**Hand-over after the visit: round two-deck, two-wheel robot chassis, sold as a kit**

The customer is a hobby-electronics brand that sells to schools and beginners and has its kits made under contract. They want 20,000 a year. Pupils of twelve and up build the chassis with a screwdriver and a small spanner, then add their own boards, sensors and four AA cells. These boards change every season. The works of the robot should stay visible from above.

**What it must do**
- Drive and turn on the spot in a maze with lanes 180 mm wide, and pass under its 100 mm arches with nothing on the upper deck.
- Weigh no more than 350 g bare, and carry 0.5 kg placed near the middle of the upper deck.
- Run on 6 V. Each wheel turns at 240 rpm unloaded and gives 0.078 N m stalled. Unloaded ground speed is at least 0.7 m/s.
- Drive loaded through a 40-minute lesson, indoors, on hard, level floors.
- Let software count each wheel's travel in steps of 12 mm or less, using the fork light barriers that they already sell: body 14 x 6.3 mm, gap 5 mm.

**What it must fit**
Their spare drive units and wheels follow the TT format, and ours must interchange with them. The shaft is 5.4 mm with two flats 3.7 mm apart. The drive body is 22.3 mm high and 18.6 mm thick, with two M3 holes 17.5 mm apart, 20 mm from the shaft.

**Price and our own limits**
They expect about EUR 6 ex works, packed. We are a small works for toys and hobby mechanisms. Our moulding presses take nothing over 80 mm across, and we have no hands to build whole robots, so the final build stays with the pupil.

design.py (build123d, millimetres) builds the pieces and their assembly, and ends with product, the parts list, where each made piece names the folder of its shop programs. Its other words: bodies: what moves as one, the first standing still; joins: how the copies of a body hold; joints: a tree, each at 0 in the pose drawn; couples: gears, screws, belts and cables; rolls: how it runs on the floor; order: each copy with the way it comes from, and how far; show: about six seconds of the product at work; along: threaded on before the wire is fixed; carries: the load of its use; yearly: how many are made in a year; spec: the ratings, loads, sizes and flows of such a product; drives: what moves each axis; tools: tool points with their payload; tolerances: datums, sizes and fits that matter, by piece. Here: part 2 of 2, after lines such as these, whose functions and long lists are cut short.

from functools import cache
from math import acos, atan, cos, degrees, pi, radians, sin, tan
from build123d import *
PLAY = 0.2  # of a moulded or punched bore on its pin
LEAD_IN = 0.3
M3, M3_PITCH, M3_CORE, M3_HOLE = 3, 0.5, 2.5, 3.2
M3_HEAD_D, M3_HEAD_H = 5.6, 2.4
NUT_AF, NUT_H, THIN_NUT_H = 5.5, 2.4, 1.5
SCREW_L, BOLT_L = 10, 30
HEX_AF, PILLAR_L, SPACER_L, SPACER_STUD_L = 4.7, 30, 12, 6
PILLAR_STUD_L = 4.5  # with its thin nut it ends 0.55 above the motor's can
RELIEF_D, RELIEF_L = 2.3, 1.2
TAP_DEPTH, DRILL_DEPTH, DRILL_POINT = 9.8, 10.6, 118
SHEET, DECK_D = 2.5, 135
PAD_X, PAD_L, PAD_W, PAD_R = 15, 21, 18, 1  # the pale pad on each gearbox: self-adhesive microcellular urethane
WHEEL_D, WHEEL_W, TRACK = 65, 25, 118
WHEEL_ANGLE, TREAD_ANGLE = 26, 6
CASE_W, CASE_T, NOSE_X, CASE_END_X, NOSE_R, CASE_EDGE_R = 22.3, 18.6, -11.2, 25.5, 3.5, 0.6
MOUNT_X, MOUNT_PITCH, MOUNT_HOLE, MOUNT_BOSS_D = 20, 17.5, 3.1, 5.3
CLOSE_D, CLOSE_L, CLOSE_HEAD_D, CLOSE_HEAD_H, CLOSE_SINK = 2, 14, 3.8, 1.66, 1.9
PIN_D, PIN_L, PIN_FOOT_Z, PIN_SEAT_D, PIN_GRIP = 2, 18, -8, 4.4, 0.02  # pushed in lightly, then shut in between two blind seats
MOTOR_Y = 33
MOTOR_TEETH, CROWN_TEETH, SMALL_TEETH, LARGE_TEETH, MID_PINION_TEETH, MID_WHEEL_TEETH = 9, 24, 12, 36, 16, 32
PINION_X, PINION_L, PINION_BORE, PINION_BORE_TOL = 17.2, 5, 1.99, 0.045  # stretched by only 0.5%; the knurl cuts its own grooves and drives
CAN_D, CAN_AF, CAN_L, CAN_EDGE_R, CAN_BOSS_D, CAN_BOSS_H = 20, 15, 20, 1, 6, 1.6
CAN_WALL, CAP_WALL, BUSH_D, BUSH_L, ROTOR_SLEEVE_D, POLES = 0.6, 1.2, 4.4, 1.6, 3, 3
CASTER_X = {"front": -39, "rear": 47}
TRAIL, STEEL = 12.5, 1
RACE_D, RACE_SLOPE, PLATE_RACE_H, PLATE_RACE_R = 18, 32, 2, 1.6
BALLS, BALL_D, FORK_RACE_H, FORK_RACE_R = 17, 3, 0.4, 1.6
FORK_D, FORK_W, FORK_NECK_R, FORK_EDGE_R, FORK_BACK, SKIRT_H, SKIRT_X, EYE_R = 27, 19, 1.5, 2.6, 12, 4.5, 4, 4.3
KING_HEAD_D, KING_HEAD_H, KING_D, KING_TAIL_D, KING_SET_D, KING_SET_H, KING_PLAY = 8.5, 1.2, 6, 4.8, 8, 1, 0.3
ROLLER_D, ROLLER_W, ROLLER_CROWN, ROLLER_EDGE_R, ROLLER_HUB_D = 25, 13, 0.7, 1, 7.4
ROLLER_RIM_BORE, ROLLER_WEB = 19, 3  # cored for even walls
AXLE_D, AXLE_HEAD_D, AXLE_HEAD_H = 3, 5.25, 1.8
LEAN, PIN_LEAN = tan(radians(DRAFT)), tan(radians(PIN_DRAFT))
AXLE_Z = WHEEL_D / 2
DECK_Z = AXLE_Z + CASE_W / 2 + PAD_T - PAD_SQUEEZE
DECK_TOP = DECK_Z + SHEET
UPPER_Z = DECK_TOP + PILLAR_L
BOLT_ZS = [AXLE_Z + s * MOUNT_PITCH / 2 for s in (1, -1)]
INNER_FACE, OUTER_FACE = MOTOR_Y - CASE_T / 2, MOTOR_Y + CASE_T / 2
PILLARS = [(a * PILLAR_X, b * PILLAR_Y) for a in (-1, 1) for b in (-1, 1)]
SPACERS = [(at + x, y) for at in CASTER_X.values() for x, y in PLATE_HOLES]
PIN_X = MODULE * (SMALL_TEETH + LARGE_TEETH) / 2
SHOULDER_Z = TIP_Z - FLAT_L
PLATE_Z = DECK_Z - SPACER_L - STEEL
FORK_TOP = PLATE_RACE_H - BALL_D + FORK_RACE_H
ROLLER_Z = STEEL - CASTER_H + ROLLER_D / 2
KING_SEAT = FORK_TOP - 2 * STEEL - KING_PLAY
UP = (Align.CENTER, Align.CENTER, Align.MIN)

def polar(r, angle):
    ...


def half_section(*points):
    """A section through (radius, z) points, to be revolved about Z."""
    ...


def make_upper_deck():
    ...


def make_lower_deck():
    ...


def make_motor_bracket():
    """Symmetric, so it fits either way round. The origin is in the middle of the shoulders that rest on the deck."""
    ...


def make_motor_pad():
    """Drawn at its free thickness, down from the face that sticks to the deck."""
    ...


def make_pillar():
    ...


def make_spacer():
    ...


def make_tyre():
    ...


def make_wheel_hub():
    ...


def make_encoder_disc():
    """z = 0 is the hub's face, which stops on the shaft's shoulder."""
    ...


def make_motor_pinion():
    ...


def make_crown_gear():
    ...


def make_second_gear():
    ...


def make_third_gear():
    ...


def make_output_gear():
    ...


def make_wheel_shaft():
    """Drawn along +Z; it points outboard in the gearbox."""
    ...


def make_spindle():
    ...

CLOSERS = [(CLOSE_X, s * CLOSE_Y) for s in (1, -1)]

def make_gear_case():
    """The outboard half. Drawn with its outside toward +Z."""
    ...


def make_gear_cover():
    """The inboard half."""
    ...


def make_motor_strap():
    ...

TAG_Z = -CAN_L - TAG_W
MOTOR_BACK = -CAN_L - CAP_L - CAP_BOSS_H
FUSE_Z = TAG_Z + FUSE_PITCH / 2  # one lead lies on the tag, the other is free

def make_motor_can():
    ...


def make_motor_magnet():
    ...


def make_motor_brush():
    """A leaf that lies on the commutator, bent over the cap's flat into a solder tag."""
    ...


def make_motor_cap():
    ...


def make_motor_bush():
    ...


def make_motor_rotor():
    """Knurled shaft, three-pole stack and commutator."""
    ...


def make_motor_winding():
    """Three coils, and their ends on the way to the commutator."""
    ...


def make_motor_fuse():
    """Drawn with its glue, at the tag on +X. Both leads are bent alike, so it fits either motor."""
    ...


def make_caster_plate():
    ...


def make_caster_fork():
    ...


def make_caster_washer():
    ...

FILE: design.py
KING_SHANK = [(0, KING_SEAT - KING_HEAD_H), (KING_HEAD_D / 2 - LEAD_IN, KING_SEAT - KING_HEAD_H), (KING_HEAD_D / 2, KING_SEAT - KING_HEAD_H + LEAD_IN),
              (KING_HEAD_D / 2, KING_SEAT), (KING_D / 2, KING_SEAT), (KING_D / 2, 0), (KING_TAIL_D / 2, 0)]


def make_king_rivet():
    """A shoulder rivet, upset over the plate; the shoulder leaves the fork free."""
    with BuildPart() as rivet:
        revolve(half_section(*KING_SHANK, (KING_TAIL_D / 2, STEEL), (KING_SET_D / 2, STEEL), (KING_SET_D / 2, STEEL + KING_SET_H), (0, STEEL + KING_SET_H)), Axis.Z)
        fillet(rivet.edges().group_by(Axis.Z)[-1], 0.7 * KING_SET_H)
    return rivet.part


def make_caster_roller():
    tread, edge, hub, web = ROLLER_D / 2, ROLLER_W / 2, FORK_W / 2 - STEEL - PLAY, ROLLER_WEB / 2
    with BuildPart() as roller:
        with BuildSketch(Plane.XZ) as section:
            with BuildLine():
                ThreePointArc((tread - ROLLER_CROWN, -edge), (tread, 0), (tread - ROLLER_CROWN, edge))
                for s in (1, -1):
                    Polyline((tread - ROLLER_CROWN, s * edge), (ROLLER_RIM_BORE / 2 + edge * LEAN, s * edge), (ROLLER_RIM_BORE / 2, s * web), (ROLLER_HUB_D / 2 + hub * LEAN, s * web),
                             (ROLLER_HUB_D / 2, s * hub), ((AXLE_D + PLAY) / 2 + LEAD_IN, s * hub), ((AXLE_D + PLAY) / 2 + PIN_LEAN * hub, s * (hub - LEAD_IN)), ((AXLE_D + PLAY) / 2, 0))
            make_face()
            fillet(section.vertices().filter_by(lambda v: v.X > tread - 2 * ROLLER_CROWN or abs(abs(v.Y) - web) < 0.01), ROLLER_EDGE_R)
        revolve(axis=Axis.Z)
    return roller.part


# ---------------------------------------------------------------- standard parts

def pan_screw(d, length, head_d, head_h, point=0.12, tip=0.76):
    with BuildPart() as screw:
        with BuildSketch(Plane.XZ):
            with BuildLine():
                Polyline((head_d * 0.29, head_h), (0, head_h), (0, -length), (tip * d / 2, -length), (d / 2, point * d - length), (d / 2, 0), (head_d / 2, 0), (head_d / 2, head_h * 0.43))
                RadiusArc((head_d / 2, head_h * 0.43), (head_d * 0.29, head_h), -head_h * 0.7)
            make_face()
        revolve(axis=Axis.Z)
        for turn in (0, 90):  # cross recess
            with BuildSketch(Plane.XZ.rotated((0, 0, turn))):
                Polygon((-head_d * 0.28, head_h), (-d * 0.15, head_h * 0.3), (d * 0.15, head_h * 0.3), (head_d * 0.28, head_h), align=None)
            extrude(amount=d * 0.12, both=True, mode=Mode.SUBTRACT)
    return screw.part


def make_screw():
    return pan_screw(M3, SCREW_L, M3_HEAD_D, M3_HEAD_H)


def make_motor_bolt():
    return pan_screw(M3, BOLT_L, M3_HEAD_D, M3_HEAD_H)


def make_case_screw():
    return pan_screw(CLOSE_D, CLOSE_L, CLOSE_HEAD_D, CLOSE_HEAD_H, point=0.8, tip=0.2)


def hex_nut(height):
    with BuildPart() as nut:
        with BuildSketch():
            RegularPolygon(NUT_AF / 2, 6, major_radius=False)
        extrude(amount=height)
        revolve(half_section((M3 / 2, 0), (NUT_AF / 2 - 0.05, 0), (NUT_AF / 2 + 0.55, 0.35), (NUT_AF / 2 + 0.55, height - 0.35), (NUT_AF / 2 - 0.05, height), (M3 / 2, height)), Axis.Z, mode=Mode.INTERSECT)
    return nut.part


def make_nut():
    return hex_nut(NUT_H)


def make_pillar_nut():
    return hex_nut(THIN_NUT_H)


def make_gear_pin():
    with BuildPart() as pin:
        Cylinder(PIN_D / 2, PIN_L, align=UP)
        chamfer(pin.edges().filter_by(GeomType.CIRCLE), PIN_D / 10)
    return pin.part


def make_ball():
    with BuildPart() as ball:
        Sphere(BALL_D / 2)
    return ball.part


def make_axle_rivet():
    with BuildPart() as rivet:
        with BuildSketch(Plane.XZ):
            with BuildLine():
                Polyline((AXLE_HEAD_D / 2, 0), (AXLE_D / 2, 0), (AXLE_D / 2, -FORK_W), (AXLE_HEAD_D / 2, -FORK_W))
                TangentArc((0, AXLE_HEAD_H), (AXLE_HEAD_D / 2, 0), tangent=(1, 0))
                TangentArc((0, -FORK_W - AXLE_HEAD_H), (AXLE_HEAD_D / 2, -FORK_W), tangent=(1, 0))
                Line((0, AXLE_HEAD_H), (0, -FORK_W - AXLE_HEAD_H))
            make_face()
        revolve(axis=Axis.Z)
    return rivet.part


# ---------------------------------------------------------------- assembly

SIDES = {"left": -1, "right": 1}
OVER = Rot(X=180)
GEARBOXES = [Pos(0, s * MOTOR_Y, AXLE_Z) * Rot(X=90 * s) for s in SIDES.values()]
MOTORS = [box * Location(Plane((CASE_END_X, 0, 0), x_dir=(0, -1, 0), z_dir=(-1, 0, 0))) for box in GEARBOXES]
WHEELS = [box * OVER * Pos(0, 0, TRACK / 2 - MOTOR_Y) for box in GEARBOXES]
CASTERS = [Pos(x, 0, PLATE_Z) for x in CASTER_X.values()]
SLOW_STAGE, MID_STAGE, CROWN_STAGE = LARGE_TEETH / SMALL_TEETH, MID_WHEEL_TEETH / MID_PINION_TEETH, CROWN_TEETH / MOTOR_TEETH
OUTPUT_TURN, THIRD_TURN, SECOND_TURN, CROWN_TURN, ROTOR_TURN = (Rot(Z=WHEEL_ANGLE * ratio) for ratio in (
    -1, SLOW_STAGE, -SLOW_STAGE * MID_STAGE, SLOW_STAGE ** 2 * MID_STAGE, -SLOW_STAGE ** 2 * MID_STAGE * CROWN_STAGE))

if __name__ == "__main__":
    bracket, screw, nut, brush, bush, magnet = make_motor_bracket(), make_screw(), make_nut(), make_motor_brush(), make_motor_bush(), make_motor_magnet()
    pillar, spacer, bolt, case_screw, ball = make_pillar(), make_spacer(), make_motor_bolt(), make_case_screw(), make_ball()
    thin_nut, pad, fuse = make_pillar_nut(), make_motor_pad(), make_motor_fuse()

    def copies(piece, places, within=Location()):
        return [place * within * piece for place in places]

    def hung(y):
        return Pos(MOUNT_X, y, DECK_TOP) * Rot(X=90)

    assembly = Compound(children=[
        Pos(0, 0, DECK_Z) * make_lower_deck(),  # Lower deck-1
        Pos(0, 0, UPPER_Z) * make_upper_deck(),  # Upper deck-1
        *[Pos(x, y, DECK_TOP) * pillar for x, y in PILLARS],  # Pillar
        *[Pos(x, y, DECK_Z) * OVER * Rot(Z=30) * thin_nut for x, y in PILLARS],  # Pillar nut
        *[Pos(x, y, UPPER_Z + SHEET) * screw for x, y in PILLARS],  # Deck screw
        *[Pos(x, y, DECK_Z) * OVER * spacer for x, y in SPACERS],  # Spacer
        *[Pos(x, y, DECK_TOP) * nut for x, y in SPACERS],  # Spacer nut
        *[Pos(x, y, PLATE_Z) * OVER * screw for x, y in SPACERS],  # Caster screw
        *[hung(y) * bracket for y in (-OUTER_FACE, SHEET - INNER_FACE, OUTER_FACE + SHEET)],  # Motor bracket
        hung(INNER_FACE) * bracket,  # Papered bracket-1
        *[Pos(PAD_X, s * MOTOR_Y, DECK_Z) * pad for s in SIDES.values()],  # Motor pad
        *[Pos(MOUNT_X, s * (OUTER_FACE + SHEET), z) * Rot(X=-90 * s) * bolt for s in SIDES.values() for z in BOLT_ZS],  # Motor bolt
        *[Pos(MOUNT_X, s * (INNER_FACE - SHEET), z) * Rot(X=90 * s) * nut for s in SIDES.values() for z in BOLT_ZS],  # Motor nut
        *copies(make_gear_case(), GEARBOXES, OVER),  # Gear case
        *copies(make_gear_cover(), GEARBOXES),  # Gear cover
        *[box * Pos(x, y, CASE_T / 2 - CLOSE_SINK) * case_screw for box in GEARBOXES for x, y in CLOSERS],  # Case screw
        *copies(make_gear_pin(), GEARBOXES, Pos(PIN_X, 0, PIN_FOOT_Z)),  # Gear pin
        *copies(make_crown_gear(), GEARBOXES, Pos(PIN_X, 0, 0) * CROWN_TURN),  # Crown gear
        *copies(make_second_gear(), GEARBOXES, SECOND_TURN),  # Second gear
        *copies(make_third_gear(), GEARBOXES, Pos(PIN_X, 0, 0) * THIRD_TURN),  # Third gear
        *copies(make_output_gear(), GEARBOXES, OUTPUT_TURN),  # Output gear
        *copies(make_spindle(), GEARBOXES, OUTPUT_TURN),  # Spindle
        *copies(make_wheel_shaft(), GEARBOXES, OUTPUT_TURN * OVER),  # Wheel shaft
        *copies(make_encoder_disc(), GEARBOXES, Pos(0, 0, SHOULDER_Z) * OUTPUT_TURN),  # Encoder disc
        *copies(make_motor_strap(), GEARBOXES),  # Motor strap
        *copies(make_motor_pinion(), MOTORS, Pos(0, 0, CASE_END_X - PINION_X - PINION_L) * ROTOR_TURN * Rot(Z=-90)),  # Motor pinion
        *copies(make_motor_can(), MOTORS),  # Motor can
        *copies(make_motor_cap(), MOTORS),  # Motor cap
        *copies(make_motor_rotor(), MOTORS),  # Motor rotor
        *copies(make_motor_winding(), MOTORS),  # Motor winding
        *[motor * Rot(Z=turn) * magnet for motor in MOTORS for turn in (0, 180)],  # Motor magnet
        *[motor * Pos(0, 0, z) * bush for motor in MOTORS for z in (CAN_BOSS_H - BUSH_L, MOTOR_BACK)],  # Motor bush
        *[motor * place * brush for motor in MOTORS for place in (Location(), Pos(0, 0, 2 * TAG_Z) * Rot(Y=180))],  # Motor brush
        *[motor * place * fuse for motor, place in zip(MOTORS, (Pos(0, 0, 2 * FUSE_Z) * Rot(Y=180), Location()))],  # Motor fuse
        *copies(make_wheel_hub(), WHEELS, Rot(Z=WHEEL_ANGLE)),  # Wheel hub
        *copies(make_tyre(), WHEELS, Rot(Z=TREAD_ANGLE)),  # Tyre
        *copies(make_caster_plate(), CASTERS),  # Caster plate
        *copies(make_caster_fork(), CASTERS),  # Caster fork
        *copies(make_caster_washer(), CASTERS, Pos(0, 0, KING_SEAT)),  # Caster washer
        *copies(make_king_rivet(), CASTERS),  # King rivet
        *[caster * Pos(*polar(RACE_D / 2, k * 360 / BALLS), PLATE_RACE_H - BALL_D / 2) * ball for caster in CASTERS for k in range(BALLS)],  # Ball
        *copies(make_caster_roller(), CASTERS, Pos(-TRAIL, 0, ROLLER_Z) * Rot(X=90)),  # Caster roller
        *copies(make_axle_rivet(), CASTERS, Pos(-TRAIL, -FORK_W / 2, ROLLER_Z) * Rot(X=90)),  # Axle rivet
    ])


# ---------------------------------------------------------------- product

ABOVE, BELOW, ALONG_AXLE, REARWARD, FORWARD = [0, 0, 1], [0, 0, -1], [0, 1, 0], [1, 0, 0], [-1, 0, 0]
MOTOR = "brushed DC motor, size 130, knurled shaft, 3 to 6 V, 1.5 A stalled, 11500 rpm"
WHEEL_RPM, STALL_NM = 240, 0.078
RATED_NM = 0.018  # for good: the 0.5 A that the fuse holds, 185 rpm and 1 W of heat in the 4 ohm winding


def of(name, n, each=1):
    """The copies of a piece that belong to the n-th motor or caster."""
    return [f"{name}-{(n - 1) * each + k + 1}" for k in range(each)]


def made(name, material, finish, **more):
    return {name: {"folder": name.lower().replace(" ", "_"), "material": material, "finish": finish, **more}}


def put(names, way=None, travel=20):
    return {"put": names, **({"from": way, "travel": travel} if way else {})}


def standoff_threads(length, stud):
    return [{"male": True, "d": M3, "pitch": M3_PITCH, "from": [0, 0, -RELIEF_L], "to": [0, 0, -stud]},
            {"male": False, "d": M3, "pitch": M3_PITCH, "from": [0, 0, length], "to": [0, 0, length - TAP_DEPTH]}]


bodies, joints, joins, couples, drives, units, fitting = {"chassis": ["Lower deck-1"]}, [], [], [], [], [], []
for n, (side, s) in enumerate(SIDES.items(), 1):
    wheel, third, second, crown, rotor = (f"{side} {name}" for name in ("wheel", "third gear", "second gear", "crown gear", "rotor"))
    inboard, outboard = [0, -s, 0], [0, s, 0]
    on_axle, on_pin, on_rotor = ([x, s * MOTOR_Y, AXLE_Z] for x in (0, PIN_X, CASE_END_X))
    bodies |= {wheel: [f"{name}-{n}" for name in ("Wheel hub", "Tyre", "Wheel shaft", "Spindle", "Output gear", "Encoder disc")],
               third: of("Third gear", n), second: of("Second gear", n), crown: of("Crown gear", n),
               rotor: of("Motor rotor", n) + of("Motor winding", n) + of("Motor pinion", n)}
    joints += [{"name": name, "type": "hinge", "on": "chassis", "moves": name, "at": at, "axis": axis} for name, at, axis in (
        (wheel, on_axle, ALONG_AXLE), (third, on_pin, ALONG_AXLE), (second, on_axle, ALONG_AXLE), (crown, on_pin, ALONG_AXLE), (rotor, on_rotor, REARWARD))]
    joins += [[f"{a}-{n}", f"{b}-{n}", how] for a, b, how in (
        ("Gear pin", "Gear case", "press"), ("Spindle", "Wheel shaft", "press"), ("Output gear", "Spindle", "press"), ("Motor pinion", "Motor rotor", "press"),
        ("Encoder disc", "Output gear", "press"), ("Wheel hub", "Wheel shaft", "press"),
        ("Tyre", "Wheel hub", "press"),  # stretched 3% over the rim, with a bead each side of the band
        ("Motor fuse", "Motor can", "glue"),  # and soldered to the lower tag
        ("Motor strap", "Gear case", "snap"), ("Motor strap", "Gear cover", "snap"))]
    joins += [[f"Motor pad-{n}", "Lower deck-1", "glue"]]  # by its own adhesive
    couples += [{"follows": follows, "drive": drive, "ratio": ratio, "between": [f"{a}-{n}", f"{b}-{n}"]} for follows, drive, ratio, a, b in (
        (third, wheel, -SLOW_STAGE, "Third gear", "Output gear"), (second, third, -MID_STAGE, "Second gear", "Third gear"),
        (crown, second, -SLOW_STAGE, "Crown gear", "Second gear"), (rotor, crown, -s * CROWN_STAGE, "Motor pinion", "Crown gear"))]
    drives += [{"joint": wheel, "by": [f"Motor can-{n}", f"Motor rotor-{n}"], "rated": RATED_NM, "peak": STALL_NM, "speed": WHEEL_RPM * 6, "brake": False}]
    units += [
        {"group": f"{side} shaft", "steps": [put(of("Wheel shaft", n)), put(of("Spindle", n), inboard)]},
        {"group": f"{side} motor", "steps": [
            put([copy for name, each in (("can", 1), ("cap", 1), ("magnet", 2), ("bush", 2), ("brush", 2), ("rotor", 1), ("winding", 1)) for copy in of(f"Motor {name}", n, each)]),
            put(of("Motor pinion", n), FORWARD)]},
        {"group": f"{side} gear motor", "steps": [
            put(of("Gear case", n)),
            *[put(names, inboard, 35) for names in (of("Gear pin", n), [f"@{side} shaft"], of("Crown gear", n), [f"@{side} motor"], of("Second gear", n),
                                                    of("Third gear", n), of("Output gear", n), of("Gear cover", n), of("Case screw", n, 2))],
            put(of("Motor strap", n), REARWARD, 35), put(of("Motor fuse", n), BELOW), put(of("Encoder disc", n), inboard)]},
        {"group": f"{side} road wheel", "steps": [put(of("Wheel hub", n)), put(of("Tyre", n), outboard, 30)]}]
    fitting += [put([f"@{side} gear motor"], BELOW, 40), put([f"Motor bracket-{2 * n - 1}"], outboard), put(of("Motor bolt", n, 2), outboard, 35), put(of("Motor nut", n, 2), inboard, 8)]

for n, (end, x) in enumerate(CASTER_X.items(), 1):
    fork, roller = f"{end} swivel", f"{end} roller"
    bodies |= {fork: of("Caster fork", n) + of("Axle rivet", n), roller: of("Caster roller", n)}
    joints += [{"name": fork, "type": "hinge", "on": "chassis", "moves": fork, "at": [x, 0, PLATE_Z + FORK_TOP], "axis": ABOVE},
               {"name": roller, "type": "hinge", "on": fork, "moves": roller, "at": [x - TRAIL, 0, PLATE_Z + ROLLER_Z], "axis": ALONG_AXLE}]
    joins += [[f"King rivet-{n}", f"Caster plate-{n}", "stake"], [f"Axle rivet-{n}", f"Caster fork-{n}", "stake"]]
    units += [{"group": f"{end} caster", "steps": [
        put(of("King rivet", n)), put(of("Caster washer", n), ABOVE), put(of("Caster fork", n), ABOVE, 40), put(of("Ball", n, BALLS), ABOVE), put(of("Caster plate", n), ABOVE),
        put(of("Caster roller", n), BELOW, 30), put(of("Axle rivet", n), [0, -1, 0], 30)]}]
    fitting += [put([f"@{end} caster"], BELOW, 30), put(of("Caster screw", n, 4), BELOW, 35)]

product = {
    "name": "Round two-deck, two-wheel robot chassis",
    "yearly": 20000,
    "pieces": {
        **made("Lower deck", "acrylic", "clear"),
        **made("Upper deck", "acrylic", "clear"),
        **made("Motor bracket", "acrylic", "clear"),
        **made("Papered bracket", "acrylic", "#a06c3c plastic", folder="motor_bracket"),
        **made("Motor pad", "foam", "#f3e3bd plastic"),
        **made("Pillar", "brass C360", "brass", threads=standoff_threads(PILLAR_L, PILLAR_STUD_L)),
        **made("Spacer", "brass C360", "brass", threads=standoff_threads(SPACER_L, SPACER_STUD_L)),
        **made("Wheel hub", "ABS", "#f2cc05 plastic"),
        **made("Tyre", "rubber NR", "black rubber"),
        **made("Encoder disc", "ABS", "black plastic"),
        **made("Gear case", "ABS", "#f5d327 plastic"),
        **made("Gear cover", "ABS", "#f5d327 plastic"),
        **made("Motor strap", "PP", "clear", flexible=True),
        **made("Motor pinion", "acetal (POM)", "white plastic"),
        **made("Crown gear", "PA6", "#f0ead8 plastic"),
        **made("Second gear", "acetal (POM)", "white plastic"),
        **made("Third gear", "PA6", "#f0ead8 plastic"),
        **made("Output gear", "acetal (POM)", "white plastic"),
        **made("Wheel shaft", "acetal (POM)", "white plastic"),
        **made("Spindle", "cold-heading steel C10C", "nickel"),
        **made("Caster plate", "steel DC01", "zinc steel"),
        **made("Caster fork", "steel DC01", "zinc steel"),
        **made("Caster washer", "steel DC01", "zinc steel"),
        **made("King rivet", "cold-heading steel C10C", "zinc steel", set=True),
        **made("Caster roller", "PP", "white plastic"),
        **{f"Motor {name}": {"bought": MOTOR, "material": material, "finish": finish, "grams": grams} for name, material, finish, grams in (
            ("can", "steel", "zinc steel", 5), ("cap", "PA6", "black plastic", 0.9), ("magnet", "ferrite", "dark grey plastic", 1.7), ("bush", "bronze", "bronze", 0.13),
            ("brush", "brass", "brass", 0.07), ("rotor", "steel", "steel", 4.8), ("winding", "copper", "copper", 1.4))},
        "Motor fuse": {"bought": "resettable fuse, radial leads, holds 0.5 A", "material": "copper", "finish": "#d8a030 plastic", "grams": 0.6},  # copper leads, coated body
        **{name: {"bought": f"ISO4032 M{M3}", "finish": "nickel"} for name in ("Spacer nut", "Motor nut")},
        "Pillar nut": {"bought": f"ISO4035 M{M3}", "finish": "nickel"},
        **{name: {"bought": f"ISO7045 M{M3}x{SCREW_L}", "finish": "nickel"} for name in ("Deck screw", "Caster screw")},
        "Motor bolt": {"bought": f"ISO7045 M{M3}x{BOLT_L}", "finish": "nickel"},
        "Case screw": {"bought": f"TAPPING {CLOSE_D}x{CLOSE_L}", "finish": "nickel"},
        "Gear pin": {"bought": f"ISO2338 {PIN_D}x{PIN_L}"},
        "Ball": {"bought": f"BALL {BALL_D}"},
        "Axle rivet": {"bought": f"RIVET {AXLE_D}x{FORK_W}", "finish": "zinc steel"},  # only its end is spun over, so the fork keeps its width
    },
    "bodies": bodies,
    "joins": joins,
    "joints": joints,
    "couples": couples,
    "drives": drives,
    "rolls": {"along": FORWARD, "wheels": [["left wheel", "Tyre-1"], ["right wheel", "Tyre-2"], ["front roller", "Caster roller-1"], ["rear roller", "Caster roller-2"]]},
    "tools": [{"on": "Upper deck-1", "at": [0, 0, UPPER_Z + SHEET], "payload_kg": 0.5}],
    "carries": [{"on": ["Upper deck-1"], "newtons": 5}],
    "tolerances": {"Motor pinion": {"features": [{"at": [0, 0, PINION_L / 2], "size": [-PINION_BORE_TOL, PINION_BORE_TOL]}]}},
    # The kit is sold without supply, driver, switch, sensor or wire, so its circuit ends at the motors' upper tags and fuses.
    # Rail: the buyer's four AA cells, 6 V and 3 A, through a switch to a two-channel bridge on the upper deck.
    # Each motor: 0.2 A free, 1.5 A stalled, on one channel, through its own resettable fuse that holds 0.5 A, since it bears a stall for seconds only.
    # Its upper tag and the fuse's free lead face inboard, 3 clear of the rear roller's sweep, and the buyer's leads rise from them through both cable holes.
    # Each disc: 20 pulses a turn, for a fork light barrier in the cross window above it; the fork's outer prong goes down beside the gearbox.
    # Gears, journals and races are greased as they go in. Screws and nuts on acrylic are drawn hand tight, about 0.1 N m.
    "order": [
        *units,
        put(["Lower deck-1"]), put(of("Motor pad", 1, 2), BELOW),
        put(of("Pillar", 1, 4), ABOVE), put(of("Pillar nut", 1, 4), BELOW),
        put(of("Spacer", 1, 8), BELOW), put(of("Spacer nut", 1, 8), ABOVE, 40),
        put(["Motor bracket-2", "Papered bracket-1"], ABOVE, 65),
        *fitting,
        *[put([f"@{side} road wheel"], [0, s, 0], 30) for side, s in SIDES.items()],
        put(["Upper deck-1"], ABOVE), put(of("Deck screw", 1, 4), ABOVE),
    ],
    "show": [
        {"move": {"roll": -90}, "seconds": 1.2},
        {"move": {"roll": -55, "front swivel": 180, "rear swivel": -180}, "seconds": 0.8},
        {"move": {"roll": 150}, "seconds": 2},
        {"move": {"roll": 115, "front swivel": 360, "rear swivel": -360}, "seconds": 0.8},
        {"move": {"roll": 0}, "seconds": 1.2},
    ],
    "spec": {"grams": 300, "size": [135, 143, 82], "volts": 6,
             "loads": [{"joint": f"{side} wheel", "newton_metres": STALL_NM} for side in SIDES]},
}
